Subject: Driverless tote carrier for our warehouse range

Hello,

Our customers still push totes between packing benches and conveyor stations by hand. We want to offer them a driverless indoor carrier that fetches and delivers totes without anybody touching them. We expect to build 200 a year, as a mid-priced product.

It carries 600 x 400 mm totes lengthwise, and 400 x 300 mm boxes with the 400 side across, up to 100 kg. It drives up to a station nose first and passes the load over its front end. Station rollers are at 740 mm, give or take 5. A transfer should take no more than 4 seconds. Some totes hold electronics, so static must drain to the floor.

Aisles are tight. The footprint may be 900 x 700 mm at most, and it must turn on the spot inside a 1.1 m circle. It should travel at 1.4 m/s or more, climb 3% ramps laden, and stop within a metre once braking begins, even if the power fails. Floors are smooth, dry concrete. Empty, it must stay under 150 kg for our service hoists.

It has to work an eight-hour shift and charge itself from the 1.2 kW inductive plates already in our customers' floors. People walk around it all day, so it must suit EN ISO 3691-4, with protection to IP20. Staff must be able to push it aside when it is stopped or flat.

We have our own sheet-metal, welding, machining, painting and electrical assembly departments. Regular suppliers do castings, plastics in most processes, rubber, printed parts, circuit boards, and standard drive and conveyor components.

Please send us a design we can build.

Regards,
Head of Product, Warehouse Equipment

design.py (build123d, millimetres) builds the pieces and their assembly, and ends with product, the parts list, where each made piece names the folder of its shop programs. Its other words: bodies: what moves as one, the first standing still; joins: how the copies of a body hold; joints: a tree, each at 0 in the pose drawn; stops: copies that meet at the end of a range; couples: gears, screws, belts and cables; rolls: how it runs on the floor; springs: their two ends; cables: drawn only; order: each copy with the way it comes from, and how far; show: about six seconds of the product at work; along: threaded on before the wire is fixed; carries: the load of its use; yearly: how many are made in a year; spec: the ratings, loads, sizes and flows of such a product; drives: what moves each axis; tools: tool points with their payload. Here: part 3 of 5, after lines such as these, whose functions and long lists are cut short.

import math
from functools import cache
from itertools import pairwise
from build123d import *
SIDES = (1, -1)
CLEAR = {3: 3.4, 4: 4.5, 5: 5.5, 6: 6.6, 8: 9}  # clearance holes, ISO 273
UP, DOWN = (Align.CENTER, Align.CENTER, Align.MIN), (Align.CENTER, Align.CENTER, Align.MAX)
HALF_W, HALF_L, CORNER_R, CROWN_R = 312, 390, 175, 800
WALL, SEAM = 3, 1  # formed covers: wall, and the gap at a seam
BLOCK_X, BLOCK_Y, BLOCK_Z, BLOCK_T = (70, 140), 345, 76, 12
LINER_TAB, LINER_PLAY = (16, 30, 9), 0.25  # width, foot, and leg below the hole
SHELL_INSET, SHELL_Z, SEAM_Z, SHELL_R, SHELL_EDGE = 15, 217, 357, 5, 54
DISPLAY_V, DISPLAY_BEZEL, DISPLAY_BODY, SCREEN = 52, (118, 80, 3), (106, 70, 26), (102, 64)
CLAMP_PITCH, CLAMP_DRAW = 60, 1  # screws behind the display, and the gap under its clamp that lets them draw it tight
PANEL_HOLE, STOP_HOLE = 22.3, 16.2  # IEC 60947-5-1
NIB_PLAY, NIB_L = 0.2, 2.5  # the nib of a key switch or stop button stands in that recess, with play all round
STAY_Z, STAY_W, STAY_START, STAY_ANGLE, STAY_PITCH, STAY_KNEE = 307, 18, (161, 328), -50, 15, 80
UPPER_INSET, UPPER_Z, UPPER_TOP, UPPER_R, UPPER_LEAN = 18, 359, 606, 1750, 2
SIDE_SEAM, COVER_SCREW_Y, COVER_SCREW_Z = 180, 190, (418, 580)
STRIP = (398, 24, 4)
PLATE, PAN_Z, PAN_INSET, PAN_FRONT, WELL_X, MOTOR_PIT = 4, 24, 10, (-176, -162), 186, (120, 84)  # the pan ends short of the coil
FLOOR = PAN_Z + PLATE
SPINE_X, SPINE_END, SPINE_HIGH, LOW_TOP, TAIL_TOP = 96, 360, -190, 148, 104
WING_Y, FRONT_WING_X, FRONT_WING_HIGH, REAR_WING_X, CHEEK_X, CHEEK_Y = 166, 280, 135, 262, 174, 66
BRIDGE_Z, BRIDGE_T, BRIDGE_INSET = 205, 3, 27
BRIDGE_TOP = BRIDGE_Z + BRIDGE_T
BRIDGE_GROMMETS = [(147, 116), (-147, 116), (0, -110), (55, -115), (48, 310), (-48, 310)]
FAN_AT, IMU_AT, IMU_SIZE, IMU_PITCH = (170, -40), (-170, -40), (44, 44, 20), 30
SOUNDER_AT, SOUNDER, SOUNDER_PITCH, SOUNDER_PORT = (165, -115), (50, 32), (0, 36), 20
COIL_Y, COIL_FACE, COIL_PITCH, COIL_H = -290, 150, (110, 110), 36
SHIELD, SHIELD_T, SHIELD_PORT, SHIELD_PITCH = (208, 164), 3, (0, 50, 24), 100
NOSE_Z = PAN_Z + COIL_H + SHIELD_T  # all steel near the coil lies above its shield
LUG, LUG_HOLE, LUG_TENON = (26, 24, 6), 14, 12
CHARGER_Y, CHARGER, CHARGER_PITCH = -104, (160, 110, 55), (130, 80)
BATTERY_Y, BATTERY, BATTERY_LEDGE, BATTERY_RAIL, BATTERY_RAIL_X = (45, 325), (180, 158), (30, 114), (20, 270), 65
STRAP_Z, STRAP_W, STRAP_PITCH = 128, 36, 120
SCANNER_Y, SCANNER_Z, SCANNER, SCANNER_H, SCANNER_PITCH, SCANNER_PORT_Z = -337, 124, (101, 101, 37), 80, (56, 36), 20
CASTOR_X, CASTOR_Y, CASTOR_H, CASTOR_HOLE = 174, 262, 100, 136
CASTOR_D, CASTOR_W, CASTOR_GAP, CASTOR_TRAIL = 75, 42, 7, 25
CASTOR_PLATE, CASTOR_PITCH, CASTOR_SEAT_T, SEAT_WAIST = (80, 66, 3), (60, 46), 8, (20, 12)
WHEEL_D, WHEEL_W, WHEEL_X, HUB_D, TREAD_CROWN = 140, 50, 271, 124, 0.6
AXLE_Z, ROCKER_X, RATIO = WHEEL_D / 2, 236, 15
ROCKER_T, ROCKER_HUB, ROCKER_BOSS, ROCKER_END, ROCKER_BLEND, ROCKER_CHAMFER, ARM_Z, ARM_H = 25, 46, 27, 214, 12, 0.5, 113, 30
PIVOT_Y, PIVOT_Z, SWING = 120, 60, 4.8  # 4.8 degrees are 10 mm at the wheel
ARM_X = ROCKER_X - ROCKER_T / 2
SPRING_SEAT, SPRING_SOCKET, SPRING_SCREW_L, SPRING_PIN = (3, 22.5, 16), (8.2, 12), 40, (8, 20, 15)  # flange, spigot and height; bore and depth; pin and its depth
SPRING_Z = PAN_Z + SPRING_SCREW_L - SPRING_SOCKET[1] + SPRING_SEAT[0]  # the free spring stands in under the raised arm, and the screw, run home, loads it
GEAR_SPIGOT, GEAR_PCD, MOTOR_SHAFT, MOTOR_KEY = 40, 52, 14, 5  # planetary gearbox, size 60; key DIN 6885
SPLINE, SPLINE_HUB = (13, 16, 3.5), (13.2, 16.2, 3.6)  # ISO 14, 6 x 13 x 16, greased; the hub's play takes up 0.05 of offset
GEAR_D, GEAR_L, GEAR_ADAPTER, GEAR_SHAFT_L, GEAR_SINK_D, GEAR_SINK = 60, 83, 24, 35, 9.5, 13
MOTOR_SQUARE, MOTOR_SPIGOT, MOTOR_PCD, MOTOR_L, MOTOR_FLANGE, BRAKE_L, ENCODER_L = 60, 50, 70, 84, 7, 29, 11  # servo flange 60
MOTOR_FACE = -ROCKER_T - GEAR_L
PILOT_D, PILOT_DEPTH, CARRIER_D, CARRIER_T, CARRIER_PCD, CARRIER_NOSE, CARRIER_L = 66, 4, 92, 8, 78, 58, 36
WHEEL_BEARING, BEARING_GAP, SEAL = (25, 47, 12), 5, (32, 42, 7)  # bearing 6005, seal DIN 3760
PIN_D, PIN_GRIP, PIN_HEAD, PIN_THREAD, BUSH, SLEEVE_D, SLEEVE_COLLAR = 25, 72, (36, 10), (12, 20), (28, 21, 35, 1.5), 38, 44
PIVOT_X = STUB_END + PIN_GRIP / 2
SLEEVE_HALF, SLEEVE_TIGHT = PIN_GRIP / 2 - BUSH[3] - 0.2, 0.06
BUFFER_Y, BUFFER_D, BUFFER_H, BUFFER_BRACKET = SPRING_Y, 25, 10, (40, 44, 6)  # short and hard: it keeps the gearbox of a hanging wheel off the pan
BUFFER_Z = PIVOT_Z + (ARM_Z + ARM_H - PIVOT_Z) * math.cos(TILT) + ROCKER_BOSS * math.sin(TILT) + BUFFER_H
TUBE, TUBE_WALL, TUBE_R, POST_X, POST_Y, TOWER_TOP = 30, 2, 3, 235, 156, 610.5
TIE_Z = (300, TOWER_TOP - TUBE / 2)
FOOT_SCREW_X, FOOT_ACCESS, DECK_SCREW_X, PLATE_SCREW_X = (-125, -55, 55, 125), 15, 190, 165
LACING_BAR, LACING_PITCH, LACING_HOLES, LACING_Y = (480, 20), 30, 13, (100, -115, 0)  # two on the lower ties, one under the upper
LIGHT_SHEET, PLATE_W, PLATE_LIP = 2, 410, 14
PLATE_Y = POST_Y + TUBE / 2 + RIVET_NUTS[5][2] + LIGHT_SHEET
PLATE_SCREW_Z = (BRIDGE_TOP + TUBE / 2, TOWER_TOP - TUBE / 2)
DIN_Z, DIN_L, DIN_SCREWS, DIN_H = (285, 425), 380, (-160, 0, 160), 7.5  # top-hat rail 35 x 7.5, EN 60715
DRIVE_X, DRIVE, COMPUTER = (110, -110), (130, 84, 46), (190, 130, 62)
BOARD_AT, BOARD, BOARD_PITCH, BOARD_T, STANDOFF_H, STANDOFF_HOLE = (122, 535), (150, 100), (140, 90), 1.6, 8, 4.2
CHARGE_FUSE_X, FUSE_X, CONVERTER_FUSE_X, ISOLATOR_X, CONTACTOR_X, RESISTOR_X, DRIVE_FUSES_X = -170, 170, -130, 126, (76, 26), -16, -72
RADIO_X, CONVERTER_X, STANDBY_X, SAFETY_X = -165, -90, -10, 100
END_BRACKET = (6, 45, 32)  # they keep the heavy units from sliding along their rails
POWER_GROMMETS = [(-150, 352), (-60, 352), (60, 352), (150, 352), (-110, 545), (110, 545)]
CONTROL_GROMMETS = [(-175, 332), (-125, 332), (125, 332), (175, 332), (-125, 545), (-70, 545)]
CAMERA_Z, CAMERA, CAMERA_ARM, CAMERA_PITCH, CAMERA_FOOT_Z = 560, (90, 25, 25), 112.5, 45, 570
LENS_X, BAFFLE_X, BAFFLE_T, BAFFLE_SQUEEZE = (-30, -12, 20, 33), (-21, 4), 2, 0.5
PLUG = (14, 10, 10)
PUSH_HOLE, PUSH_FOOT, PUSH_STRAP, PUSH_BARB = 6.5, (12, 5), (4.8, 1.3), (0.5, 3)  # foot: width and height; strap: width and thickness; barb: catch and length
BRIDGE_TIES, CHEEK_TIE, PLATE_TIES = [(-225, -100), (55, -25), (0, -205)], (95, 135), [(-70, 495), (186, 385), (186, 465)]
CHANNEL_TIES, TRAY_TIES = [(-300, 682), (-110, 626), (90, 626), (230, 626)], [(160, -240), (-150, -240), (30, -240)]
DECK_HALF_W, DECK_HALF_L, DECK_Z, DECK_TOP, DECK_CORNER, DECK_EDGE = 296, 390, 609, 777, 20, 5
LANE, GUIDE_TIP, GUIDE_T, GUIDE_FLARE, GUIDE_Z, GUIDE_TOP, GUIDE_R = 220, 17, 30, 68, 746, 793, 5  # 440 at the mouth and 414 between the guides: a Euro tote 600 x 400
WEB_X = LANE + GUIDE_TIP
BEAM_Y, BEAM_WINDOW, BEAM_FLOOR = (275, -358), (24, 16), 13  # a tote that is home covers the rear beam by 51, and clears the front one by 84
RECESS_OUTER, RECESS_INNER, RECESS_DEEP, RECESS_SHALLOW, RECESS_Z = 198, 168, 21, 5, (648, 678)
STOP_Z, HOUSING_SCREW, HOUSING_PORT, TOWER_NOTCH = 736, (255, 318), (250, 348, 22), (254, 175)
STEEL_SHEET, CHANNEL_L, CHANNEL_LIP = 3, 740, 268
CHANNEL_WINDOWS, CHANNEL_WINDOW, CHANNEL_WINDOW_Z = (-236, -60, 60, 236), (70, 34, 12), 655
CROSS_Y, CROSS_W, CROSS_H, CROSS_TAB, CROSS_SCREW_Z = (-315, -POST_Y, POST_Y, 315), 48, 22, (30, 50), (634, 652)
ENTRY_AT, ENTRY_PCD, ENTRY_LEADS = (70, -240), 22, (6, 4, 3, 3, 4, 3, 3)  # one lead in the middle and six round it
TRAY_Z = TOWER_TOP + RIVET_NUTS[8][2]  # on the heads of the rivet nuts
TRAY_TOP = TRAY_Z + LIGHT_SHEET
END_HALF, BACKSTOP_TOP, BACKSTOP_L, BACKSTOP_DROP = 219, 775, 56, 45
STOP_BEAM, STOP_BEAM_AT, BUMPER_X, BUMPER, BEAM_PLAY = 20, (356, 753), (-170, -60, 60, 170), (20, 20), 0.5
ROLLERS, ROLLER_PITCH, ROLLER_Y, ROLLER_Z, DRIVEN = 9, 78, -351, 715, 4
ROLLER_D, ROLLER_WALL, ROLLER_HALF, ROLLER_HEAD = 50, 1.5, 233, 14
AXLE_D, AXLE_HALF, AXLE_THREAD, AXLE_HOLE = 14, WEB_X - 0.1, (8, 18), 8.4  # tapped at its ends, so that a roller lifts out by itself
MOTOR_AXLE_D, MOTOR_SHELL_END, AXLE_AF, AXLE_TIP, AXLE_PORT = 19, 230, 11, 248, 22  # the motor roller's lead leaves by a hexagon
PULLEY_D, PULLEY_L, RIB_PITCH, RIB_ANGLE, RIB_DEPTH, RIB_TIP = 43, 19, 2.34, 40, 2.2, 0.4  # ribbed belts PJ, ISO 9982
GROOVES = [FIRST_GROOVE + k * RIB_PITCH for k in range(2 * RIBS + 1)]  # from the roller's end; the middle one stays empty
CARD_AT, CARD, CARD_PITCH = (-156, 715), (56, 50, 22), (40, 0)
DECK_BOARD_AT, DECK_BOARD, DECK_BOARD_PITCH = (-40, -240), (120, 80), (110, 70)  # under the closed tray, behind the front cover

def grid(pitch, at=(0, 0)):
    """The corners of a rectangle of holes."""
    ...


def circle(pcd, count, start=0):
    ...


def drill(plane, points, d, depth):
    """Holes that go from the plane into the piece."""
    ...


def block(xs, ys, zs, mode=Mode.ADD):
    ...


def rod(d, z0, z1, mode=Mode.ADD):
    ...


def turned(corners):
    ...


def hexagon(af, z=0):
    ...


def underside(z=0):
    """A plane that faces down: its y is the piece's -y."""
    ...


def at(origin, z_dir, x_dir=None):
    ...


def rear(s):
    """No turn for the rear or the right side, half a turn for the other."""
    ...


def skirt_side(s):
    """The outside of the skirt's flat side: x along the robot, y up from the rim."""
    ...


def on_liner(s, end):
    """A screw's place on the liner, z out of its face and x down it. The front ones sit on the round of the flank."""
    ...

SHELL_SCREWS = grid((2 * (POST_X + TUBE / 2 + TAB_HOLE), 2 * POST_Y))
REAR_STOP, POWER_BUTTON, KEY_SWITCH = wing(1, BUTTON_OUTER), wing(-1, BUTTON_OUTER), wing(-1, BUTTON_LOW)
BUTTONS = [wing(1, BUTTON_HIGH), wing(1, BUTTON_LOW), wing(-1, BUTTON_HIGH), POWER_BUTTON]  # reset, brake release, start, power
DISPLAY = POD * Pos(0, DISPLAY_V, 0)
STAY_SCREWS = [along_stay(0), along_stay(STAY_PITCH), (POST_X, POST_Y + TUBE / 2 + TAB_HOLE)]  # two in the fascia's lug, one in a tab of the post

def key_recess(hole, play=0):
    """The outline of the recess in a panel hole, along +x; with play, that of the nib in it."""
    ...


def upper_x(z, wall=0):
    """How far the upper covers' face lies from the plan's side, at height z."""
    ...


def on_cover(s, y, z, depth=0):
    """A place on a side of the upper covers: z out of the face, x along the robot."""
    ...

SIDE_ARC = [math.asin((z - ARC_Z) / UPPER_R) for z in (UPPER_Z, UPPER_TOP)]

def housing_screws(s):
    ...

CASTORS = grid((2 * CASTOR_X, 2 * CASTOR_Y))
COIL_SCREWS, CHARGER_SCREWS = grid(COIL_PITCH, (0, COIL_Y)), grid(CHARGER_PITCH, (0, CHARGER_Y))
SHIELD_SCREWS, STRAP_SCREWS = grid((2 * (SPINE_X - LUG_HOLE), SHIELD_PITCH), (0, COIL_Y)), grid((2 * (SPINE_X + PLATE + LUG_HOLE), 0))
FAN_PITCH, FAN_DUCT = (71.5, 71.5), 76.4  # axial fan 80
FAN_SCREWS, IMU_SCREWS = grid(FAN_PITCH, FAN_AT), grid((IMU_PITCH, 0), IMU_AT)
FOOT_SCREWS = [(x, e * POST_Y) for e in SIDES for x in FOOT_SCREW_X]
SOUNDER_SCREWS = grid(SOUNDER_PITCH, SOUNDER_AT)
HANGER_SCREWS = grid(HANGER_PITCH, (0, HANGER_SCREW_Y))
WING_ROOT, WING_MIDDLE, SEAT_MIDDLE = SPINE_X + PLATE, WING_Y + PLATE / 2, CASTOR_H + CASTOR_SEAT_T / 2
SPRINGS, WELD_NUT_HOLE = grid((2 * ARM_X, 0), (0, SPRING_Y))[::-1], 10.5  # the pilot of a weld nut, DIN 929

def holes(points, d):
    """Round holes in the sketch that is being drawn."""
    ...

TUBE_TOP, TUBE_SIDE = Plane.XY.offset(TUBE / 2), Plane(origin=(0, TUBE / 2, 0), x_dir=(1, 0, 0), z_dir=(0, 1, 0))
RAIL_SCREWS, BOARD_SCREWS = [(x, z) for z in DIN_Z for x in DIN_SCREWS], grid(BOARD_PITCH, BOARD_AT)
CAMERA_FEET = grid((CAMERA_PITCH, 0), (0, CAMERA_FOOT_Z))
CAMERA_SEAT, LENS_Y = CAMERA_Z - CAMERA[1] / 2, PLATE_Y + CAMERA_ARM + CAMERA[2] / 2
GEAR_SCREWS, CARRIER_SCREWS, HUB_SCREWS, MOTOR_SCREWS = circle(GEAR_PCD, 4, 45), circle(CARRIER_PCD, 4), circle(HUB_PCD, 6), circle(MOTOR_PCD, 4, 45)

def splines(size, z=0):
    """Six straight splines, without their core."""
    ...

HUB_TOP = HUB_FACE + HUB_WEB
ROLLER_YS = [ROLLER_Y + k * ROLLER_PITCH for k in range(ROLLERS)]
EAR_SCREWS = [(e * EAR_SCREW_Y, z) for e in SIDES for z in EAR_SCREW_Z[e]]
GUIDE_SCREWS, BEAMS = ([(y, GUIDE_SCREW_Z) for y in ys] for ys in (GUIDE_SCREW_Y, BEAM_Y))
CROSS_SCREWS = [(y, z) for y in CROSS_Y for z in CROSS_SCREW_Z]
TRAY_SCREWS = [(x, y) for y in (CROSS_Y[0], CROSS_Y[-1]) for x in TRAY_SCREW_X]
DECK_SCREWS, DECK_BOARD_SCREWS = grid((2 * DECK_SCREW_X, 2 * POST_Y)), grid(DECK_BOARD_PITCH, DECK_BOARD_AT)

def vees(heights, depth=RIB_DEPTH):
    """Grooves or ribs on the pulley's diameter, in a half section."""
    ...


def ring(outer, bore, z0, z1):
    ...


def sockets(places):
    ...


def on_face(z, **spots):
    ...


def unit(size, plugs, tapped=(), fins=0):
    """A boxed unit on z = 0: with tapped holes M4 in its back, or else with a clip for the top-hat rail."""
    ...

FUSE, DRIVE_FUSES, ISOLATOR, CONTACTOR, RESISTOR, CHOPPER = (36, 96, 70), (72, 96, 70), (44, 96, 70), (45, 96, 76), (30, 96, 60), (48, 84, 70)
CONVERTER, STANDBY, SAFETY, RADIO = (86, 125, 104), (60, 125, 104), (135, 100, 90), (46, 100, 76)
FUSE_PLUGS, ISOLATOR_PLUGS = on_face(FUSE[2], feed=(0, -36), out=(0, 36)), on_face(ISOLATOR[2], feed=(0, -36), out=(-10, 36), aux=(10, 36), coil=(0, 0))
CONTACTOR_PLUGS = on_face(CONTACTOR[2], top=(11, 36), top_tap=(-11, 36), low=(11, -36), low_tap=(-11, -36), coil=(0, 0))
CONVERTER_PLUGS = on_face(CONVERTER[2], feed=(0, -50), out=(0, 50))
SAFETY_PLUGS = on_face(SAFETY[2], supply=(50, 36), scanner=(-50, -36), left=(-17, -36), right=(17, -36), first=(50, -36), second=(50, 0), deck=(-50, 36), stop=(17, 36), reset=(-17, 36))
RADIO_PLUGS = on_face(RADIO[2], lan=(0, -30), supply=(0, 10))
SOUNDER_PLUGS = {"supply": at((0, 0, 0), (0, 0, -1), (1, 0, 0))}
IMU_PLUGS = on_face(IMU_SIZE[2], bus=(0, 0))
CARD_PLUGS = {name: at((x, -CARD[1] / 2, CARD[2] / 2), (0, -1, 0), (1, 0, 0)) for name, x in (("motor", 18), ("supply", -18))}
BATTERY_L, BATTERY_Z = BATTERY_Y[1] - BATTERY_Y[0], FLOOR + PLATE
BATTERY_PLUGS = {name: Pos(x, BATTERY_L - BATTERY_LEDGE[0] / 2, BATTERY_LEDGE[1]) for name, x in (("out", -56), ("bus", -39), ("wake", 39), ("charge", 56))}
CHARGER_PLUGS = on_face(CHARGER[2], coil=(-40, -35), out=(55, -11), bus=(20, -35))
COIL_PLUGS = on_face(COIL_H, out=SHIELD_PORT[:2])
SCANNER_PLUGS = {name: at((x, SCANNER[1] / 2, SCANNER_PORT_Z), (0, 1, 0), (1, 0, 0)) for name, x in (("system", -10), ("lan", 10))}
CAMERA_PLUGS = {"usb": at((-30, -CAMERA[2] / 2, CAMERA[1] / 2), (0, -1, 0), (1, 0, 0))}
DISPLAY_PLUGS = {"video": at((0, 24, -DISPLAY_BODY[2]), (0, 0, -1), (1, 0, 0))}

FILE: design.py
def make_sounder():
    """It hangs by its back, and sounds out through the skirt's vents and the wheel well."""
    d, height = SOUNDER
    with BuildPart() as sounder:
        revolve(turned([(0, 0), (d, 0), (d, height, 2), (d - 8, height), (8, height - 10), (0, height - 10)]), Axis.Z)
        drill(underside(), grid(SOUNDER_PITCH), 4, 9)
        sockets(SOUNDER_PLUGS)
    return sounder.part


def make_isolator():
    """The key switch on the fascia works it."""
    return unit(ISOLATOR, ISOLATOR_PLUGS)


def make_contactor():
    return unit(CONTACTOR, CONTACTOR_PLUGS)


def make_converter():
    return unit(CONVERTER, CONVERTER_PLUGS, fins=11)


def make_safety_controller():
    return unit(SAFETY, SAFETY_PLUGS)


def make_end_bracket():
    return unit(END_BRACKET, {})


def make_radio():
    with BuildPart() as radio:
        add(unit(RADIO, RADIO_PLUGS))
        with Locations(*[at((x, RADIO[1] / 2, RADIO[2] - 14), (0, 1, 0)) for x in (-12, 12)]):
            Cone(5, 3.5, 75, align=UP)  # antennas
    return radio.part


def make_driver_card():
    return unit(CARD, CARD_PLUGS, grid(CARD_PITCH))


def make_inertial_sensor():
    with BuildPart() as imu:
        block((-IMU_SIZE[0] / 2, IMU_SIZE[0] / 2), (-IMU_SIZE[1] / 2, IMU_SIZE[1] / 2), (0, 3))
        block((-10, 10), (-IMU_SIZE[1] / 2, IMU_SIZE[1] / 2), (0, IMU_SIZE[2]))
        drill(Plane.XY.offset(3), grid((IMU_PITCH, 0)), CLEAR[4], 3)
        sockets(IMU_PLUGS)
    return imu.part


def make_battery():
    """Its sockets stand on a ledge at its rear end, where they are unplugged before it is drawn out."""
    with BuildPart() as pack:
        block((-BATTERY[0] / 2, BATTERY[0] / 2), (0, BATTERY_L), (0, BATTERY[1]))
        fillet(pack.edges().filter_by(Axis.Y), 4)
        drill(Plane((0, BATTERY_L, STRAP_Z - BATTERY_Z), (1, 0, 0), (0, 1, 0)), grid((STRAP_PITCH, 0)), 6, 12)
        block((-BATTERY[0], BATTERY[0]), (BATTERY_L - BATTERY_LEDGE[0], BATTERY_L), (BATTERY_LEDGE[1], BATTERY[1]), Mode.SUBTRACT)
        block((-45, 45), (BATTERY_L - 14, BATTERY_L), (44, 66), Mode.SUBTRACT)  # grip
        sockets(BATTERY_PLUGS)
    return pack.part


def make_charge_unit():
    with BuildPart() as charger:
        Box(*CHARGER, align=UP)
        fillet(charger.edges().filter_by(Axis.Z), 5)
        with Locations((0, 26, CHARGER[2])):
            with GridLocations(8, 0, 15, 1):
                Box(4, 50, 20, mode=Mode.SUBTRACT)  # fins
        drill(underside(), grid(CHARGER_PITCH), 5, 10)
        sockets(CHARGER_PLUGS)
    return charger.part


def make_receiver_coil():
    with BuildPart() as pad:
        with BuildSketch():
            RectangleRounded(COIL_FACE, COIL_FACE, 11)
        extrude(amount=COIL_H)
        drill(Plane.XY.offset(COIL_H), grid(COIL_PITCH), 5, 10)
        sockets(COIL_PLUGS)
    return pad.part


SCANNER_FOOT, SCANNER_CHAMFER, HOOD_D, HOOD_NECK, HOOD_CAP = 6, 7, 84, 60, 10


def scanner_plan(z):
    with BuildSketch(Plane.XY.offset(z)) as outline:
        Rectangle(*SCANNER[:2])
        chamfer(outline.vertices().group_by(Axis.Y)[0], SCANNER_CHAMFER)
        fillet(outline.vertices(), 3)
    return outline.sketch


def make_scanner_foot():
    with BuildPart() as foot:
        extrude(scanner_plan(0), amount=SCANNER_FOOT)
        drill(underside(), grid(SCANNER_PITCH), 4, SCANNER_FOOT)
    return foot.part


SCANNER_FRONT, SCANNER_SCREEN = Plane.XZ.offset(SCANNER[1] / 2), (28, 13, 18)


def make_scanner_body():
    with BuildPart() as body:
        extrude(scanner_plan(SCANNER_FOOT), amount=SCANNER[2] - SCANNER_FOOT)
        block((-22, 22), (HOOD_D / 2 + 0.5, SCANNER[1] / 2), (SCANNER[2], SCANNER_H - HOOD_CAP))  # pillar behind the optics
        with BuildSketch(SCANNER_FRONT):
            with Locations((0, SCANNER_SCREEN[2])):
                Rectangle(*SCANNER_SCREEN[:2])
            with Locations((28, 20)):
                RectangleRounded(18, 20, 2)  # flap over the service socket
            with Locations((-28, 15)):
                Circle(5.5)
                Circle(4, mode=Mode.SUBTRACT)  # button
            with Locations((33, 33.5), (39, 33.5)):
                Circle(1.5)  # lamps
        extrude(amount=-1, mode=Mode.SUBTRACT)
        for s in SIDES:  # the heads of its own screws, on the chamfers
            corner = Plane((s * (SCANNER[0] - SCANNER_CHAMFER) / 2, (SCANNER_CHAMFER - SCANNER[1]) / 2, SCANNER_SCREEN[2]), z_dir=(s, -1, 0))
            with Locations(corner):
                Cylinder(3.5, 4)
            extrude(corner * hexagon(3, 2), amount=-1.5, mode=Mode.SUBTRACT)
        sockets(SCANNER_PLUGS)
    return body.part


def make_scanner_screen():
    with BuildPart() as screen:
        with BuildSketch(SCANNER_FRONT):
            with Locations((0, SCANNER_SCREEN[2])):
                Rectangle(*SCANNER_SCREEN[:2])
        extrude(amount=-1)
    return screen.part


def make_scanner_hood():
    cap = SCANNER_H - HOOD_CAP
    with BuildPart() as hood:
        revolve(turned([(0, SCANNER[2]), (HOOD_NECK + 10, SCANNER[2]), (HOOD_NECK, SCANNER[2] + 4), (HOOD_D - 6, cap), (HOOD_D, cap), (HOOD_D, SCANNER_H, 2), (0, SCANNER_H)]), Axis.Z)
    return hood.part


def make_depth_camera():
    with BuildPart() as camera:
        with BuildSketch(Plane.XZ):
            RectangleRounded(CAMERA[0], CAMERA[1], 10, align=(Align.CENTER, Align.MIN))
        extrude(amount=CAMERA[2] / 2, both=True)
        drill(Plane((0, CAMERA[2] / 2, CAMERA[1] / 2), (1, 0, 0), (0, 1, 0)), [(x, 0) for x in LENS_X], 9, 1.5)
        drill(underside(), grid((CAMERA_PITCH, 0)), 3, 7)
        sockets(CAMERA_PLUGS)
    return camera.part


def make_display():
    w, h, t = DISPLAY_BEZEL
    with BuildPart() as display:
        with BuildSketch():
            RectangleRounded(w, h, 4)
        extrude(amount=t)
        Box(*DISPLAY_BODY, align=DOWN)
        block((-SCREEN[0] / 2, SCREEN[0] / 2), (-SCREEN[1] / 2, SCREEN[1] / 2), (t - 1, t), Mode.SUBTRACT)
        drill(underside(-DISPLAY_BODY[2]), grid((CLAMP_PITCH, 0)), 4, 9)
        sockets(DISPLAY_PLUGS)
    return display.part


def make_display_glass():
    with BuildPart() as glass:
        block((-SCREEN[0] / 2, SCREEN[0] / 2), (-SCREEN[1] / 2, SCREEN[1] / 2), (DISPLAY_BEZEL[2] - 1, DISPLAY_BEZEL[2]))
    return glass.part


# Emergency stop button 16 mm with a 30 mm head and two contact blocks, to its data sheet
STOP_D, STOP_COLLAR, STOP_COLLAR_H, STOP_HEAD, STOP_HEAD_H, STOP_RISE, STOP_TRAVEL = 16, 20, 5, 30, 14, 27, 4
STOP_PANEL, STOP_NUT, STOP_NUT_H, STOP_BARREL_L, STOP_DEEP, STOP_BLOCK_W, STOP_BLOCK_L = 2, 20, 4, 9.5, 28, 8.8, 17.8
STOP_TAB, STOP_RING = (2.8, 0.5, 6), (45, 0.5)

STOP_TABS = grid((STOP_BLOCK_W, STOP_BLOCK_L - 1.6 * STOP_TAB[0]))


def make_stop_body():
    with BuildPart() as body:
        rod(STOP_COLLAR, 0, STOP_COLLAR_H)
        fillet(body.edges().group_by(Axis.Z)[-1], 1.2)
        rod(STOP_D, -STOP_BARREL_L, 0)
        extrude(key_recess(STOP_HOLE, NIB_PLAY), amount=-NIB_L)
        rod(0.82 * STOP_D + 0.3, STOP_COLLAR_H - STOP_TRAVEL - 1, STOP_COLLAR_H, Mode.SUBTRACT)  # the head's stem slides here
    return body.part


def make_stop_head():
    with BuildPart() as head:
        rod(STOP_HEAD, STOP_RISE - STOP_HEAD_H, STOP_RISE)
        fillet(head.edges().group_by(Axis.Z)[-1], STOP_HEAD_H / 2)
        fillet(head.edges().group_by(Axis.Z)[0], 1.5)
        rod(0.82 * STOP_D, STOP_COLLAR_H - 0.8, STOP_RISE - 2.8)
        with BuildSketch(Plane.XY.offset(STOP_RISE)):  # arrows that show the way to turn
            for a, tip in zip((0, 120, 240), circle(0.38 * STOP_HEAD, 3)):
                SlotArc(CenterArc((0, 0), 0.19 * STOP_HEAD, a, 60), 0.035 * STOP_HEAD)
                with Locations(Pos(tip) * Rot(0, 0, a + 30)):
                    RegularPolygon(0.07 * STOP_HEAD, 3)
        extrude(amount=-0.7, mode=Mode.SUBTRACT)
    return head.part


def make_stop_nut():
    with BuildPart() as nut:
        rod(STOP_NUT, -STOP_PANEL - STOP_NUT_H, -STOP_PANEL)
        drill(Plane.XY, circle(STOP_NUT, 12), 0.1 * STOP_NUT, STOP_BARREL_L)
        rod(STOP_D, -STOP_BARREL_L, 0, Mode.SUBTRACT)
    return nut.part


def make_stop_contacts():
    coupling = -STOP_BARREL_L - 6
    with BuildPart() as contacts:
        with BuildSketch(Plane.XY.offset(coupling)):
            RectangleRounded(STOP_COLLAR, STOP_COLLAR, 2)
        extrude(amount=-STOP_BARREL_L - coupling)
        with Locations(*on_face(coupling, left=(-STOP_BLOCK_W / 2, 0), right=(STOP_BLOCK_W / 2, 0)).values()):
            Box(STOP_BLOCK_W - 0.3, STOP_BLOCK_L, STOP_DEEP + coupling, align=DOWN)
        with Locations(*[(x, y, -STOP_DEEP) for x, y in STOP_TABS]):
            Box(*STOP_TAB, align=DOWN)
    return contacts.part


def make_stop_ring():
    with BuildPart() as legend:
        add(ring(STOP_RING[0], STOP_HOLE, -STOP_RING[1], 0))
        extrude(key_recess(STOP_HOLE), amount=-STOP_RING[1], mode=Mode.SUBTRACT)
    return legend.part


# Panel push button 22 mm, to its data sheet. The key switch has the same barrel
BARREL_D, BARREL_L, BARREL_THREAD, BUTTON_TRAVEL = 22, 30, 16, 3
BUTTON_RIM, BUTTON_D, BUTTON_TAB, BUTTON_TABS = (25, 2.2), 17, (0.5, 2.8, 7), (-5.5, 0, 5.5)
BARREL_OUT = [(0, -BARREL_L), (BARREL_D - 2, -BARREL_L), (BARREL_D - 2, -BARREL_THREAD), (BARREL_D, -BARREL_THREAD), (BARREL_D, 0)]


def with_well(outside, rise, d, depth):
    """A panel device's body. The well takes its moving part."""
    with BuildPart() as body:
        revolve(turned([*BARREL_OUT, *outside, (d + 0.2, rise), (d + 0.2, rise - depth), (0, rise - depth)]), Axis.Z)
        with Locations(*[(x, 0, -BARREL_L) for x in BUTTON_TABS]):
            Box(*BUTTON_TAB, align=DOWN)
        drill(Plane.YZ.offset(BARREL_D / 2), [(0, 2 - BARREL_L - BUTTON_TAB[2])], 1.2, BARREL_D)
    return body.part


def make_button_body():
    d, rise = BUTTON_RIM
    return with_well([(d, 0), (d, rise, 0.8)], rise, BUTTON_D, BUTTON_TRAVEL + 2.6)


def make_button_cap():
    with BuildPart() as cap:
        rod(BUTTON_D, BUTTON_RIM[1] - 2.5, BUTTON_RIM[1] + 0.3)
        fillet(cap.edges().sort_by(Axis.Z)[-1], 0.25)
    return cap.part


def make_key_body():
    with BuildPart() as body:
        add(with_well([(28, 0), (27, 8, 1)], 8, 16, 14))
        with BuildSketch():
            add(key_recess(PANEL_HOLE, NIB_PLAY))
            Circle(BARREL_D / 2 - 1, mode=Mode.SUBTRACT)
        extrude(amount=-NIB_L)
    return body.part


def make_key():
    with BuildPart() as key:
        rod(16, -6, 9)
        with BuildSketch(Plane.XZ):
            with Locations((0, 18)):
                RectangleRounded(18, 20, 5)
        extrude(amount=2.5, both=True)
    return key.part


def make_panel_nut():
    with BuildPart() as nut:
        extrude(hexagon(25, -WALL), amount=-3)
        rod(BARREL_D, -10, 0, Mode.SUBTRACT)
    return nut.part


PHOTOCELL_L = 26


def make_photocell():
    """Its lens lies on z = 0."""
    with BuildPart() as cell:
        rod(8, -PHOTOCELL_L + 4, 0)
        extrude(hexagon(7, -PHOTOCELL_L), amount=4)
        rod(5.6, -0.5, 0, Mode.SUBTRACT)
    return cell.part


FAN_SIDE, FAN_T, FAN_HUB, FAN_BLADES = 80, 25, 35, 7


def make_fan_frame():
    """Air flows toward +z."""
    with BuildPart() as frame:
        with BuildSketch(Plane.XY, Plane.XY.offset(FAN_T - 4)):
            RectangleRounded(FAN_SIDE, FAN_SIDE, 3.5)
        extrude(amount=4)
        rod(FAN_SIDE - 0.4, 0, FAN_T)
        rod(FAN_DUCT, 0, FAN_T, Mode.SUBTRACT)
        rod(FAN_HUB, FAN_T - 3, FAN_T)
        block((-39, 39), (-2, 2), (FAN_T - 3, FAN_T))
        block((-2, 2), (-39, 39), (FAN_T - 3, FAN_T))
        drill(Plane.XY.offset(FAN_T), grid(FAN_PITCH), 4.3, FAN_T)
    return frame.part


def make_fan_rotor():
    with BuildPart() as rotor:
        rod(FAN_HUB, 1, FAN_T - 3.2)
        with Locations(*[Rot(0, 0, 360 * k / FAN_BLADES) * Pos(25, 0, 11.5) * Rot(45, 0, 0) for k in range(FAN_BLADES)]):
            Box(22, 22, 1.2)
    return rotor.part


CASTOR_AXLE_Z = CASTOR_D / 2 - CASTOR_H


def make_castor_plate():
    w, l, t = CASTOR_PLATE
    with BuildPart() as plate:
        with BuildSketch():
            RectangleRounded(w, l, 6)
            holes(grid(CASTOR_PITCH), CLEAR[8])
        extrude(amount=-t)
        rod(52, -10, -t)  # sealed swivel race
        rod(12, -16, -10)
    return plate.part


def make_castor_fork():
    """The wheels trail toward +y."""
    with BuildPart() as fork:
        rod(50, -20, -10.05)
        with BuildSketch(Plane.YZ):
            Polygon((-22, -18), (CASTOR_TRAIL - 16, CASTOR_AXLE_Z - 6), (CASTOR_TRAIL + 16, CASTOR_AXLE_Z + 5), (22, -18), align=None)
            with Locations((CASTOR_TRAIL, CASTOR_AXLE_Z)):
                Circle(18)
                Circle(6.05, mode=Mode.SUBTRACT)
        extrude(amount=CASTOR_GAP / 2 - 0.2, both=True)
        rod(12.1, -16.1, -10, Mode.SUBTRACT)
    return fork.part


def make_castor_wheels():
    inner, outer = CASTOR_GAP / 2, CASTOR_W / 2
    half = [(12, inner), (CASTOR_D, inner, 2), (CASTOR_D, outer, 2), (CASTOR_D - 16, outer), (CASTOR_D - 20, outer - 3), (22, outer - 3), (20, outer), (0, outer)]
    with BuildPart() as pair:
        revolve(turned([(c[0], -c[1], *c[2:]) for c in half[::-1]] + half), Axis.Z)
    return pair.part


GEAR_ROOM, GEAR_SPLIT, MOTOR_KEYED, KEYWAY_TO = 46, -ROCKER_T - 40, 28, MOTOR_SHAFT / 2 + 2.3


def make_gearbox_case():
    with BuildPart() as case:
        with BuildSketch(Plane.XY.offset(MOTOR_FACE)):
            RectangleRounded(MOTOR_SQUARE, MOTOR_SQUARE, 4)
        extrude(amount=GEAR_ADAPTER)
        rod(GEAR_D, MOTOR_FACE, -ROCKER_T)
        rod(GEAR_SPIGOT - 0.02, -ROCKER_T, 3 - ROCKER_T)
        rod(GEAR_ROOM, MOTOR_FACE, -ROCKER_T - 14, Mode.SUBTRACT)
        rod(MOTOR_SPIGOT, MOTOR_FACE, MOTOR_FACE + 3.5, Mode.SUBTRACT)
        rod(17.1, MOTOR_FACE, 0, Mode.SUBTRACT)
        drill(Plane.XY.offset(-ROCKER_T), GEAR_SCREWS, 5, 10)
        drill(underside(MOTOR_FACE), MOTOR_SCREWS, 5, 12)
    return case.part


def make_gearbox_output():
    tip = GEAR_SHAFT_L - ROCKER_T
    with BuildPart() as carrier:
        revolve(turned([(0, GEAR_SPLIT), (GEAR_ROOM - 1, GEAR_SPLIT), (GEAR_ROOM - 1, -ROCKER_T - 14.1), (17, -ROCKER_T - 14.1), (17, 4 - ROCKER_T), (SPLINE[0], 4 - ROCKER_T), (SPLINE[0], tip, 0.5), (0, tip)]), Axis.Z)
        extrude(splines(SPLINE, 4 - ROCKER_T), amount=GEAR_SHAFT_L - 5)
    return carrier.part


def make_gearbox_input():
    with BuildPart() as sun:
        rod(28, MOTOR_FACE + 6, MOTOR_FACE + 32)  # keyed hub
        rod(GEAR_ROOM - 1, MOTOR_FACE + 32, GEAR_SPLIT - 0.5)
        rod(MOTOR_SHAFT, MOTOR_FACE, MOTOR_FACE + 30.5, Mode.SUBTRACT)
        block((0, KEYWAY_TO), (-MOTOR_KEY / 2, MOTOR_KEY / 2), (MOTOR_FACE, MOTOR_FACE + 30.5), Mode.SUBTRACT)
    return sun.part


MOTOR_BACK = MOTOR_FACE - MOTOR_L
BRAKE_BACK = MOTOR_BACK - BRAKE_L
# Angled plugs: the three leads lie side by side on the motor, where a tie grips them
LEAD_PITCH, MOTOR_TIE_Z = 13, MOTOR_BACK + 40
MOTOR_PLUGS = {"power": Pos(0, MOTOR_SQUARE / 2 + 4, MOTOR_BACK + 2)}
BRAKE_PLUGS = {"coil": Pos(-LEAD_PITCH, MOTOR_SQUARE / 2 + 2, BRAKE_BACK + 8)}
ENCODER_PLUGS = {"signal": Pos(LEAD_PITCH, MOTOR_SQUARE / 2 + 3, BRAKE_BACK - ENCODER_L)}


def make_motor_tie():
    """A plain cable tie, drawn shut round the motor and its leads."""
    (width, t), half, flat = PUSH_STRAP, MOTOR_SQUARE / 2, 18.5
    with BuildSketch() as inside:
        Polygon((-half, flat), (-half, -flat), (-flat, -half), (flat, -half), (half, -flat), (half, flat), (LEAD_PITCH + 2, half + 6), (0, half + 8.1), (-LEAD_PITCH - 1, half + 4.5), (-flat, half), align=None)
    with BuildPart() as tie:
        with BuildSketch():
            add(inside.sketch)
            offset(amount=t)
            with Locations((half + t, 0)):
                Rectangle(PUSH_FOOT[1], 2 * width, align=(Align.MIN, Align.CENTER))  # its head
            add(inside.sketch, mode=Mode.SUBTRACT)
        extrude(amount=width / 2, both=True)
    return tie.part


def make_motor_stator():
    with BuildPart() as stator:
        with BuildSketch(Plane.XY.offset(MOTOR_FACE)):
            RectangleRounded(MOTOR_SQUARE, MOTOR_SQUARE, 4)
        extrude(amount=-MOTOR_L)
        with Locations(Plane.XY.offset(MOTOR_FACE - MOTOR_FLANGE)):
            with Locations(*circle(MOTOR_PCD + 10, 4, 45)):
                Cylinder(10, MOTOR_L, align=DOWN, mode=Mode.SUBTRACT)  # room for the screws' heads
        rod(MOTOR_SPIGOT - 0.02, MOTOR_FACE, MOTOR_FACE + 3)
        rod(33, MOTOR_BACK + 12, MOTOR_FACE - 12, Mode.SUBTRACT)
        rod(MOTOR_SHAFT + 0.1, MOTOR_BACK, MOTOR_FACE + 3, Mode.SUBTRACT)
        drill(Plane.XY.offset(MOTOR_FACE), MOTOR_SCREWS, CLEAR[5], MOTOR_FLANGE)
        sockets(MOTOR_PLUGS)
    return stator.part


def make_motor_rotor():
    with BuildPart() as rotor:
        rod(MOTOR_SHAFT, MOTOR_BACK + 1, MOTOR_FACE + 30)
        rod(32, MOTOR_BACK + 12.1, MOTOR_FACE - 12.1)
        rod(8, BRAKE_BACK - 7, MOTOR_BACK + 1)
        block((0, MOTOR_SHAFT / 2 + 2), (-MOTOR_KEY / 2, MOTOR_KEY / 2), (MOTOR_FACE + 8, MOTOR_FACE + MOTOR_KEYED))  # its key
    return rotor.part


def make_brake_coil():
    with BuildPart() as brake:
        rod(56, BRAKE_BACK, MOTOR_BACK)
        rod(44, MOTOR_BACK - 5.4, MOTOR_BACK, Mode.SUBTRACT)
        rod(15, BRAKE_BACK, MOTOR_BACK, Mode.SUBTRACT)
        sockets(BRAKE_PLUGS)
        block((-LEAD_PITCH - 4, 4 - LEAD_PITCH), (20, MOTOR_SQUARE / 2), (BRAKE_BACK + 8, BRAKE_BACK + 8 + PLUG[2]))  # the socket's neck
    return brake.part


def make_brake_disc():
    with BuildPart() as disc:
        rod(41, MOTOR_BACK - 5.2, MOTOR_BACK - 0.2)
        rod(14, MOTOR_BACK - 10, MOTOR_BACK - 0.2)
        rod(8, BRAKE_BACK, MOTOR_BACK, Mode.SUBTRACT)
    return disc.part


def make_encoder_head():
    with BuildPart() as encoder:
        rod(44, BRAKE_BACK - ENCODER_L, BRAKE_BACK)
        block((LEAD_PITCH - 4, LEAD_PITCH + 4), (0, MOTOR_SQUARE / 2), (BRAKE_BACK - ENCODER_L, BRAKE_BACK - ENCODER_L + PLUG[2]))  # the socket's neck
        rod(32, BRAKE_BACK - ENCODER_L + 3, BRAKE_BACK, Mode.SUBTRACT)
        sockets(ENCODER_PLUGS)
    return encoder.part


def make_encoder_disc():
    return ring(30, 8, BRAKE_BACK - 7, BRAKE_BACK - 4)


TUBE_BORE = ROLLER_D - 2 * ROLLER_WALL


def roller_shell(end, axle):
    """A conveyor roller's tube, with the head for two ribbed belts at -z."""
    with BuildPart() as shell:
        rod(ROLLER_D, PULLEY_L - ROLLER_HALF, end)
        rod(PULLEY_D, -ROLLER_HALF, 0)
        rod(TUBE_BORE, PULLEY_L + 2 * ROLLER_HEAD - ROLLER_HALF, end - ROLLER_HEAD, Mode.SUBTRACT)
        rod(axle + 0.1, -ROLLER_HALF, end, Mode.SUBTRACT)
        revolve(vees([z - ROLLER_HALF for z in GROOVES]), Axis.Z, mode=Mode.SUBTRACT)
    return shell.part


def make_roller_tube():
    return roller_shell(ROLLER_HALF, AXLE_D)


def make_roller_axle():
    with BuildPart() as axle:
        rod(AXLE_D, -AXLE_HALF, AXLE_HALF)
        rod(AXLE_D + 6, PULLEY_L + 2 * ROLLER_HEAD - ROLLER_HALF + 0.1, PULLEY_L + 2 * ROLLER_HEAD - ROLLER_HALF + 3)  # the bearings' inner faces
        rod(AXLE_D + 6, ROLLER_HALF - ROLLER_HEAD - 3, ROLLER_HALF - ROLLER_HEAD - 0.1)
        for plane in (Plane.XY.offset(AXLE_HALF), underside(-AXLE_HALF)):
            drill(plane, [(0, 0)], *AXLE_THREAD)
    return axle.part


def make_motor_roller_shell():
    return roller_shell(MOTOR_SHELL_END, MOTOR_AXLE_D)


def make_motor_roller_axle():
    with BuildPart() as axle:
        extrude(hexagon(AXLE_AF), amount=AXLE_TIP)
        rod(MOTOR_AXLE_D, -AXLE_HALF, AXLE_HALF)
        rod(TUBE_BORE - 3, -40, MOTOR_SHELL_END - ROLLER_HEAD - 0.1)  # brake, motor and planetary gear
        drill(underside(-AXLE_HALF), [(0, 0)], *AXLE_THREAD)
    return axle.part


# ---------------------------------------------------------------- where the copies stand

HERE, FLIP, CORNERS = Pos(0, 0, 0), Rot(180, 0, 0), [(s, e) for s in SIDES for e in SIDES]


def on(frames, points=((0, 0),), z=0, turn=HERE):
    """The points on each of the frames, at height z."""
    return [frame * Pos(x, y, z) * turn for frame in (frames if isinstance(frames, list) else [frames]) for x, y in points]


def side(s, x, y=0, z=0):
    """On the right or the left side: z outward, x along +y on the right and -y on the left, y up."""
    return at((s * x, y, z), (s, 0, 0), (0, s, 0))


def across(x, points):
    """Outward at (y, z), on the right and then on the left."""
    return [side(s, x, y, z) for s in SIDES for y, z in points]


ENDS = [rear(e) for e in SIDES]  # the rear, then the front
AXLES, PIVOTS, STUBS = across(ROCKER_X, [(0, AXLE_Z)]), across(PIVOT_X, [(PIVOT_Y, PIVOT_Z)]), across(WING_ROOT, [(PIVOT_Y, PIVOT_Z)])
HUBS = on(AXLES, z=WHEEL_X - ROCKER_X)
WHEEL_BEARINGS = [axle * Pos(0, 0, z - PILOT_DEPTH) for axle in AXLES for z in (0, WHEEL_BEARING[2] + BEARING_GAP)]
BUFFERS = [Pos(s * ARM_X, BUFFER_Y, BUFFER_Z) for s in SIDES]
SWIVELS = on(HERE, CASTORS, CASTOR_H)
BATTERY_AT, STRAP_AT = Pos(0, BATTERY_Y[0], BATTERY_Z), at((0, BATTERY_Y[1], STRAP_Z), (0, 1, 0), (1, 0, 0))
COIL_AT, CHARGER_AT, SCANNER_AT = Pos(0, COIL_Y, PAN_Z), Pos(0, CHARGER_Y, FLOOR), Pos(0, SCANNER_Y, SCANNER_Z)
FAN_ON, IMU_ON, SOUNDER_ON = Pos(*FAN_AT, BRIDGE_TOP), Pos(*IMU_AT, BRIDGE_TOP), Pos(*SOUNDER_AT, BRIDGE_Z) * FLIP
LINER_SCREWS = [on_liner(s, e) for e in SIDES for s in SIDES]
FOOT_RAILS, HEAD_RAILS = (on(ENDS, [(0, POST_Y)], z) for z in PLATE_SCREW_Z)
POWER, CONTROL = PLATES = [end * at((0, PLATE_Y, 0), (0, 1, 0), (-1, 0, 0)) for end in ENDS]
SERVO_DRIVES, CONTACTORS = on(POWER, [(x, DIN_Z[0]) for x in DRIVE_X]), on(POWER, [(x, DIN_Z[1]) for x in CONTACTOR_X])
FUSE_ON, CHARGE_FUSE_ON, CONVERTER_FUSE_ON, DRIVE_FUSES_ON, ISOLATOR_ON, RESISTOR_ON = on(POWER, [(x, DIN_Z[1]) for x in (FUSE_X, CHARGE_FUSE_X, CONVERTER_FUSE_X, DRIVE_FUSES_X, ISOLATOR_X, RESISTOR_X)])
RADIO_ON, CONVERTER_ON, STANDBY_ON, SAFETY_ON = on(CONTROL, [(x, DIN_Z[1]) for x in (RADIO_X, CONVERTER_X, STANDBY_X, SAFETY_X)])
CHOPPER_ON, COMPUTER_ON = on(PLATES, [(0, DIN_Z[0])])
BOARD_ON, DECK_BOARD_ON = CONTROL * Pos(*BOARD_AT, STANDOFF_H - LIGHT_SHEET), Pos(*DECK_BOARD_AT, TRAY_TOP - STANDOFF_H) * FLIP
CAMERAS = on(ENDS, [(0, PLATE_Y + CAMERA_ARM)], CAMERA_SEAT)
STOPS = on([REAR_STOP, *across(DECK_HALF_W - RECESS_DEEP, [(0, STOP_Z)])], z=STOP_RING[1])
CLAMP_AT = DISPLAY * Pos(0, 0, -DISPLAY_BODY[2] - CLAMP_DRAW - LIGHT_SHEET)
COVER_SCREWS = [(s, e * COVER_SCREW_Y, z) for e in SIDES for s in SIDES for z in COVER_SCREW_Z]
ROLLER_AXES = [side(1, 0, y, ROLLER_Z) for y in ROLLER_YS]
IDLERS = ROLLER_AXES[:DRIVEN] + ROLLER_AXES[DRIVEN + 1 :]
BUMPERS = [at((x, STOP_BEAM_AT[0] - STOP_BEAM / 2, STOP_BEAM_AT[1]), (0, -1, 0)) for x in BUMPER_X]
GUIDES = [side(s, WEB_X, 0, GUIDE_Z) * Rot(0, 180, 0) for s in SIDES]
PHOTOCELLS = on(across(WEB_X - BEAM_FLOOR + 0.5, BEAMS), turn=FLIP)
MOTOR_WEB = side(1, WEB_X + STEEL_SHEET)
CARD_ON = MOTOR_WEB * Pos(*CARD_AT, 0)
LEAN = SIDE_ARC[0]
STAY_SPOTS = [(s * x, y) for s in SIDES for x, y in STAY_SCREWS]
LACING_BARS = on(HERE, [(0, y) for y in LACING_Y[:2]], TIE_Z[0] + TUBE / 2) + on(HERE, [(0, LACING_Y[2])], TIE_Z[1] - TUBE / 2, FLIP)
QUARTER = Rot(0, 0, 90)


def on_bar(k, hole):
    return f"Lacing bar-{k + 1}", LACING_BARS[k] * Pos(hole * LACING_PITCH, 0, STEEL_SHEET) * QUARTER


def on_web(s, k):
    return "Motor channel-1" if s > 0 else "Belt channel-1", side(s, WEB_X + STEEL_SHEET, *CHANNEL_TIES[k])


# One kind of tie, drawn to each size: the diameter of its bundle, and the thickness of its sheet
TIE_SIZES = {
    "Fine cable tie": (4, STEEL_SHEET), "Small cable tie": (8, STEEL_SHEET), "Middle cable tie": (10, STEEL_SHEET), "Large cable tie": (13, STEEL_SHEET), "Loom tie": (16, STEEL_SHEET),
    "Drive lead tie": (14, PLATE), "Small panel tie": (8, LIGHT_SHEET), "Large panel tie": (13, LIGHT_SHEET),
}
FINE, SMALL, MIDDLE, LARGE, LOOM, DRIVE_LEAD, SMALL_PANEL, LARGE_PANEL = TIE_SIZES
# Each tie: the copy that it is pushed into, its place, and its size
CABLE_TIES = {
    **{f"{hand} cheek": (f"Cheek-{k + 1}", side(SIDES[k], CHEEK_X, *CHEEK_TIE) * FLIP, DRIVE_LEAD) for k, hand in enumerate(("right", "left"))},
    "light": ("Bridge-1", Pos(*BRIDGE_TIES[0], BRIDGE_TOP), FINE),
    "charge": ("Bridge-1", Pos(*BRIDGE_TIES[1], BRIDGE_TOP) * QUARTER, MIDDLE),
    "scanner": ("Bridge-1", Pos(*BRIDGE_TIES[2], BRIDGE_Z) * FLIP * QUARTER, LARGE),
    **{f"rear {k}": (*on_bar(0, hole), size) for k, (hole, size) in enumerate([(-5, MIDDLE), (-2, LARGE), (2, LARGE), (5, LOOM)], 1)},
    **{f"front {k}": (*on_bar(1, hole), size) for k, (hole, size) in enumerate([(-6, LARGE), (-4, LOOM), (4, LARGE), (6, LOOM)], 1)},
    "top": (*on_bar(2, -4), MIDDLE),
    "riser": ("Control plate-1", CONTROL * Pos(*PLATE_TIES[0], -LIGHT_SHEET) * FLIP * QUARTER, SMALL_PANEL),
    **{f"board {k}": ("Control plate-1", CONTROL * Pos(*PLATE_TIES[k]) * QUARTER, LARGE_PANEL) for k in (1, 2)},
    **{f"{hand} web {k + 1}": (*on_web(s, k), size) for s, hand in zip(SIDES, ("right", "left")) for k, size in enumerate((FINE, SMALL, FINE, FINE))},
    **{f"tray {k}": ("Deck tray-1", Pos(*spot, TRAY_TOP), SMALL_PANEL) for k, spot in enumerate(TRAY_TIES, 1)},
}

PLACES = {
    # chassis
    "Floor pan": [Pos(0, 0, PAN_Z)],
    "Spine": [side(1, x) for x in (SPINE_X, -SPINE_X - PLATE)],
    "Front wing": [at((0, s * PLATE / 2 - WING_Y - PLATE / 2, 0), (0, -s, 0), (s, 0, 0)) for s in SIDES],
    "Rear wing": [at((0, s * PLATE / 2 + WING_Y + PLATE / 2, 0), (0, -s, 0), (s, 0, 0)) for s in SIDES],
    "Cheek": [side(1, x) for x in (CHEEK_X, -CHEEK_X - PLATE)],
    "Stub axle": STUBS,
    "Castor seat": [at((s * CASTOR_X, e * CASTOR_Y, SEAT_MIDDLE), (0, 0, s * e), (s, 0, 0)) for s, e in CORNERS],
    "Lug": [lug for s in SIDES for lug in [at((s * SPINE_X, COIL_Y + e * SHIELD_PITCH / 2, NOSE_Z + LUG[2] / 2), (0, 0, 1), (-s, 0, 0)) for e in SIDES] + [at((s * WING_ROOT, BATTERY_Y[1] - LUG[2] / 2, STRAP_Z), (0, 1, 0), (s, 0, 0))]],
    "Battery rail": on(HERE, grid((2 * BATTERY_RAIL_X, 0), (0, sum(BATTERY_Y) / 2)), FLOOR),
    "Buffer bracket": BUFFERS,
    "Bridge": [Pos(0, 0, BRIDGE_Z)],
    "Liner tab": on(LINER_SCREWS, z=-WALL - LINER_PLAY),
    "Weld nut": on(HERE, FOOT_SCREWS, BRIDGE_Z, FLIP),
    "Spring nut": on(HERE, SPRINGS, FLOOR),
    "Bridge nut": on(HERE, HANGER_SCREWS, BRIDGE_Z, FLIP),
    "Fan nut": on(HERE, FAN_SCREWS + IMU_SCREWS, BRIDGE_Z, FLIP),
    "Buffer stud": on(BUFFERS, turn=FLIP),
    "Buffer rubber": on(BUFFERS, turn=FLIP),
    # drive units: the right, then the left
    "Rocker": AXLES[:1],
    "Left rocker": AXLES[1:],
    **dict.fromkeys(["Gearbox case", "Gearbox output", "Gearbox input", "Motor stator", "Motor rotor", "Brake coil", "Brake disc", "Encoder head", "Encoder disc", "Bearing carrier", "Wheel shaft"], AXLES),
    "Gearbox screw": on(AXLES, GEAR_SCREWS, -GEAR_SINK),
    "Motor screw": on(AXLES, MOTOR_SCREWS, MOTOR_FACE - MOTOR_FLANGE, FLIP),
    "Carrier screw": on(AXLES, CARRIER_SCREWS, CARRIER_T),
    "Wheel bearing outer": WHEEL_BEARINGS,
    "Wheel bearing inner": WHEEL_BEARINGS,
    **dict.fromkeys(["Bearing spacer", "Inner spacer"], on(AXLES, z=WHEEL_BEARING[2] - PILOT_DEPTH)),
    "Shaft seal": on(AXLES, z=CARRIER_L - SEAL[2]),
    "Circlip": on(AXLES, z=-PILOT_DEPTH, turn=FLIP),
    "Wheel hub": HUBS,
    "Tread": HUBS,
    "Hub screw": on(HUBS, HUB_SCREWS, HUB_TOP),
    "Pivot sleeve": PIVOTS,
    "Pivot bush": [pivot * turn * Pos(0, 0, SLEEVE_HALF) for pivot in PIVOTS for turn in (HERE, FLIP)],
    "Pivot pin": on(PIVOTS, z=PIN_GRIP / 2),
    "Motor tie": on(AXLES, z=MOTOR_TIE_Z),
    "Spring pin": on(HERE, SPRINGS, ARM_Z + SPRING_PIN[2], FLIP),
    "Drive spring": on(HERE, SPRINGS, SPRING_Z),
    "Spring seat": [Pos(*spot) * end for spot in SPRINGS for end in (Pos(0, 0, SPRING_Z - SPRING_SEAT[0]), Pos(0, 0, ARM_Z) * FLIP)],
    "Spring screw": on(HERE, SPRINGS, PAN_Z, FLIP),
    # castors
    "Castor plate": SWIVELS,
    "Castor fork": SWIVELS,
    "Castor wheels": on(SWIVELS, [(0, CASTOR_TRAIL)], CASTOR_AXLE_Z, Rot(0, 90, 0)),
    "Castor screw": on(SWIVELS, grid(CASTOR_PITCH), -CASTOR_PLATE[2], FLIP),
    # supply and scanner
    "Battery": [BATTERY_AT],
    "Battery strap": [STRAP_AT],
    "Battery screw": on(STRAP_AT, grid((STRAP_PITCH, 0)), PLATE),
    "Strap screw": on(STRAP_AT, STRAP_SCREWS, PLATE),
    "Charge unit": [CHARGER_AT],
    "Pan screw": on(HERE, CHARGER_SCREWS, PAN_Z, FLIP),
    "Receiver coil": [COIL_AT],
    "Coil shield": [Pos(0, 0, NOSE_Z - SHIELD_T)],
    "Coil screw": on(HERE, COIL_SCREWS, NOSE_Z),
    "Shield screw": on(HERE, SHIELD_SCREWS, NOSE_Z - SHIELD_T, FLIP),
    "Scanner hanger": [HERE],
    **dict.fromkeys(["Scanner foot", "Scanner body", "Scanner screen", "Scanner hood"], [SCANNER_AT]),
    "Scanner screw": on(SCANNER_AT, grid(SCANNER_PITCH), -STEEL_SHEET, FLIP),
    "Hanger screw": on(HERE, HANGER_SCREWS, BRIDGE_TOP + STEEL_SHEET),
    "Bridge grommet": on(HERE, BRIDGE_GROMMETS, BRIDGE_TOP),
    "Fan frame": [FAN_ON],
    "Fan rotor": [FAN_ON],
    "Fan screw": on(HERE, FAN_SCREWS, BRIDGE_TOP + FAN_T),
    "Inertial sensor": [IMU_ON],
    "Sensor screw": on(HERE, IMU_SCREWS, BRIDGE_TOP + 3),
    "Sounder": [SOUNDER_ON],
    "Sounder screw": on(HERE, SOUNDER_SCREWS, BRIDGE_TOP),
    # tower
    "Foot rail": FOOT_RAILS,
    "Head rail": HEAD_RAILS,
    "Post": [at((s * POST_X, e * POST_Y, sum(PLATE_SCREW_Z) / 2), (-s, 0, 0), (0, 0, 1)) for s, e in CORNERS],
    "Tower tie": [side(s, POST_X, 0, z) * FLIP for s in SIDES for z in TIE_Z],

    "Cover tab": [on_cover(*spot, WALL + STRIP[2]) for spot in COVER_SCREWS] + [at((x, y, SEAM_Z - WALL), (0, 0, 1), (x, 0, 0)) for x, y in SHELL_SCREWS] + on(HERE, STAY_SPOTS[2::3], STAY_Z, QUARTER),
    "Lacing bar": LACING_BARS,
    "Plate rivet nut": on([rail * Location(TUBE_SIDE) for rail in FOOT_RAILS + HEAD_RAILS], grid((2 * PLATE_SCREW_X, 0))),
    "Deck rivet nut": on(HERE, DECK_SCREWS, TOWER_TOP),
    "Foot screw": on(HERE, FOOT_SCREWS, BRIDGE_TOP + TUBE_WALL),
    # electronics
    "Power plate": [POWER],
    "Control plate": [CONTROL],
    "Plate screw": on(PLATES, [(s * PLATE_SCREW_X, z) for s in SIDES for z in PLATE_SCREW_Z]),
    "Plate grommet": on(POWER, POWER_GROMMETS) + on(CONTROL, CONTROL_GROMMETS),
    "Rail nut": on(PLATES, RAIL_SCREWS, -LIGHT_SHEET, FLIP),
    "Mounting rail": on(PLATES, [(0, z) for z in DIN_Z]),
    "Rail screw": on(PLATES, RAIL_SCREWS, 1),
    "Servo drive": SERVO_DRIVES,
    "Brake chopper": [CHOPPER_ON],
    "Computer": [COMPUTER_ON],
    "End bracket": [frame * Pos(s * (size[0] + END_BRACKET[0]) / 2, 0) for frame, size, sides in ((COMPUTER_ON, COMPUTER, SIDES), (CONVERTER_ON, CONVERTER, SIDES), (STANDBY_ON, STANDBY, [1])) for s in sides],
    "Main fuse": [FUSE_ON],
    "Charge fuse": [CHARGE_FUSE_ON],
    "Converter fuse": [CONVERTER_FUSE_ON],
    "Drive fuses": [DRIVE_FUSES_ON],
    "Precharge resistor": [RESISTOR_ON],
    "Standby supply": [STANDBY_ON],
    "Isolator": [ISOLATOR_ON],
    "Contactor": CONTACTORS,
    "Converter": [CONVERTER_ON],
    "Safety controller": [SAFETY_ON],
    "Radio": [RADIO_ON],
    "Main board": [BOARD_ON],
    "Deck board": [DECK_BOARD_ON],
    "Standoff": on(CONTROL, BOARD_SCREWS, -LIGHT_SHEET) + on(HERE, DECK_BOARD_SCREWS, TRAY_TOP, FLIP),
    "Board screw": on(BOARD_ON, grid(BOARD_PITCH), BOARD_T) + on(DECK_BOARD_ON, grid(DECK_BOARD_PITCH), BOARD_T),
    "Camera bracket": CAMERAS,
    "Bracket nut": on(PLATES, CAMERA_FEET, -LIGHT_SHEET, FLIP),
    "Bracket screw": on(PLATES, CAMERA_FEET, STEEL_SHEET),
    "Depth camera": CAMERAS,
    "Camera baffle": [end * side(1, x, LENS_Y, CAMERA_Z) for end in ENDS for x in BAFFLE_X],
    "Camera screw": on(CAMERAS, grid((CAMERA_PITCH, 0)), -STEEL_SHEET, FLIP),
    **{name: [place for _, place, size in CABLE_TIES.values() if size == name] for name in TIE_SIZES},
    # covers
    **dict.fromkeys(["Rear skirt", "Front skirt", "Rear liner", "Front liner", "Light strip", "Lower shell", "Fascia"], [HERE]),
    "Arch insert": [Location(skirt_side(s).offset(-2 * WALL)) for s in SIDES],
    "Skirt block": [at((0, 0, BLOCK_Z + BLOCK_T / 2), (0, 0, s * e), (s, 0, 0)) for e in SIDES for s in SIDES],
    "Skirt screw": LINER_SCREWS,
    "Shell screw": on(HERE, SHELL_SCREWS, SEAM_Z),
    "Heat insert": on(HERE, STAY_SPOTS[:2] + STAY_SPOTS[3:5], STAY_Z),
    "Fascia stay": [at((0, 0, STAY_Z + STEEL_SHEET / 2), (0, 0, s), (s, 0, 0)) for s in SIDES],
    "Stay screw": on(HERE, STAY_SPOTS, STAY_Z + STEEL_SHEET),
    "Side cover": [at((s * (HALF_W + upper_x(UPPER_Z)), 0, UPPER_Z), (-s * math.cos(LEAN), 0, -math.sin(LEAN)), (-s * math.sin(LEAN), 0, math.cos(LEAN))) for s in SIDES],
    "Cover strip": [on_cover(s, 0, z, WALL + STRIP[2]) for s in SIDES for z in COVER_SCREW_Z],
    **dict.fromkeys(["End cover", "Dark insert", "Deck housing"], ENDS),
    "Cover screw": [on_cover(*spot) for spot in COVER_SCREWS],
    # controls
    "Display": [DISPLAY],
    "Display glass": [DISPLAY],
    "Display clamp": [CLAMP_AT],
    "Unit screw": on(CLAMP_AT, grid((CLAMP_PITCH, 0)), 0, FLIP),
    **dict.fromkeys(["Stop ring", "Stop body", "Stop head", "Stop contacts"], STOPS),
    "Stop nut": on(STOPS, z=STOP_PANEL - STOP_RING[1] - WALL),
    "Button body": BUTTONS,
    "Button cap": BUTTONS[:-1],
    "Power button cap": BUTTONS[-1:],
    "Key body": [KEY_SWITCH],
    "Key": [KEY_SWITCH],
    "Panel nut": [*BUTTONS, KEY_SWITCH],
    # deck
    "Motor channel": [Pos(WEB_X, 0, 0)],
    "Belt channel": [Pos(-WEB_X, 0, 0)],
    "Cross tie": on(HERE, [(0, y) for y in CROSS_Y], TRAY_TOP),
    "Channel nut": [nut for s in SIDES for nut in [side(s, WEB_X + STEEL_SHEET, *spot) for spot in GUIDE_SCREWS] + on(housing_screws(s), z=-WALL - STEEL_SHEET, turn=FLIP)],
    "Edge trim": across(WEB_X + STEEL_SHEET, [(y, CHANNEL_WINDOW_Z) for y in CHANNEL_WINDOWS]),
    "Tie nut": [side(s, WEB_X - STEEL_SHEET, y, z) * FLIP for y in CROSS_Y for s in SIDES for z in CROSS_SCREW_Z],
    "Tie screw": across(WEB_X + STEEL_SHEET, CROSS_SCREWS),
    "Deck tray": [Pos(0, 0, TRAY_Z)],
    "Cable entry": [Pos(*ENTRY_AT, TRAY_TOP)],
    "Tray nut": on(HERE, TRAY_SCREWS, TRAY_TOP + STEEL_SHEET),
    "Tray screw": on(HERE, TRAY_SCREWS, TRAY_Z, FLIP),
    "Deck screw": on(HERE, DECK_SCREWS, TRAY_TOP + STEEL_SHEET),
    "Backstop": on(ENDS[0], [(0, DECK_HALF_L)]),
    "Front plate": on(ENDS[1], [(0, DECK_HALF_L)]),
    "Clinch nut": [side(s, END_HALF - (LIGHT_SHEET if y > 0 else STEEL_SHEET), y, z) * FLIP for s in SIDES for y, z in EAR_SCREWS],
    "Ear spacer": across(END_HALF, EAR_SCREWS),
    "Ear screw": across(WEB_X + STEEL_SHEET, EAR_SCREWS),
    "Stop beam": [Pos(0, *STOP_BEAM_AT)],
    "Beam screw": across(WEB_X + STEEL_SHEET, [STOP_BEAM_AT]),
    "Bumper stud": BUMPERS,
    "Bumper rubber": BUMPERS,
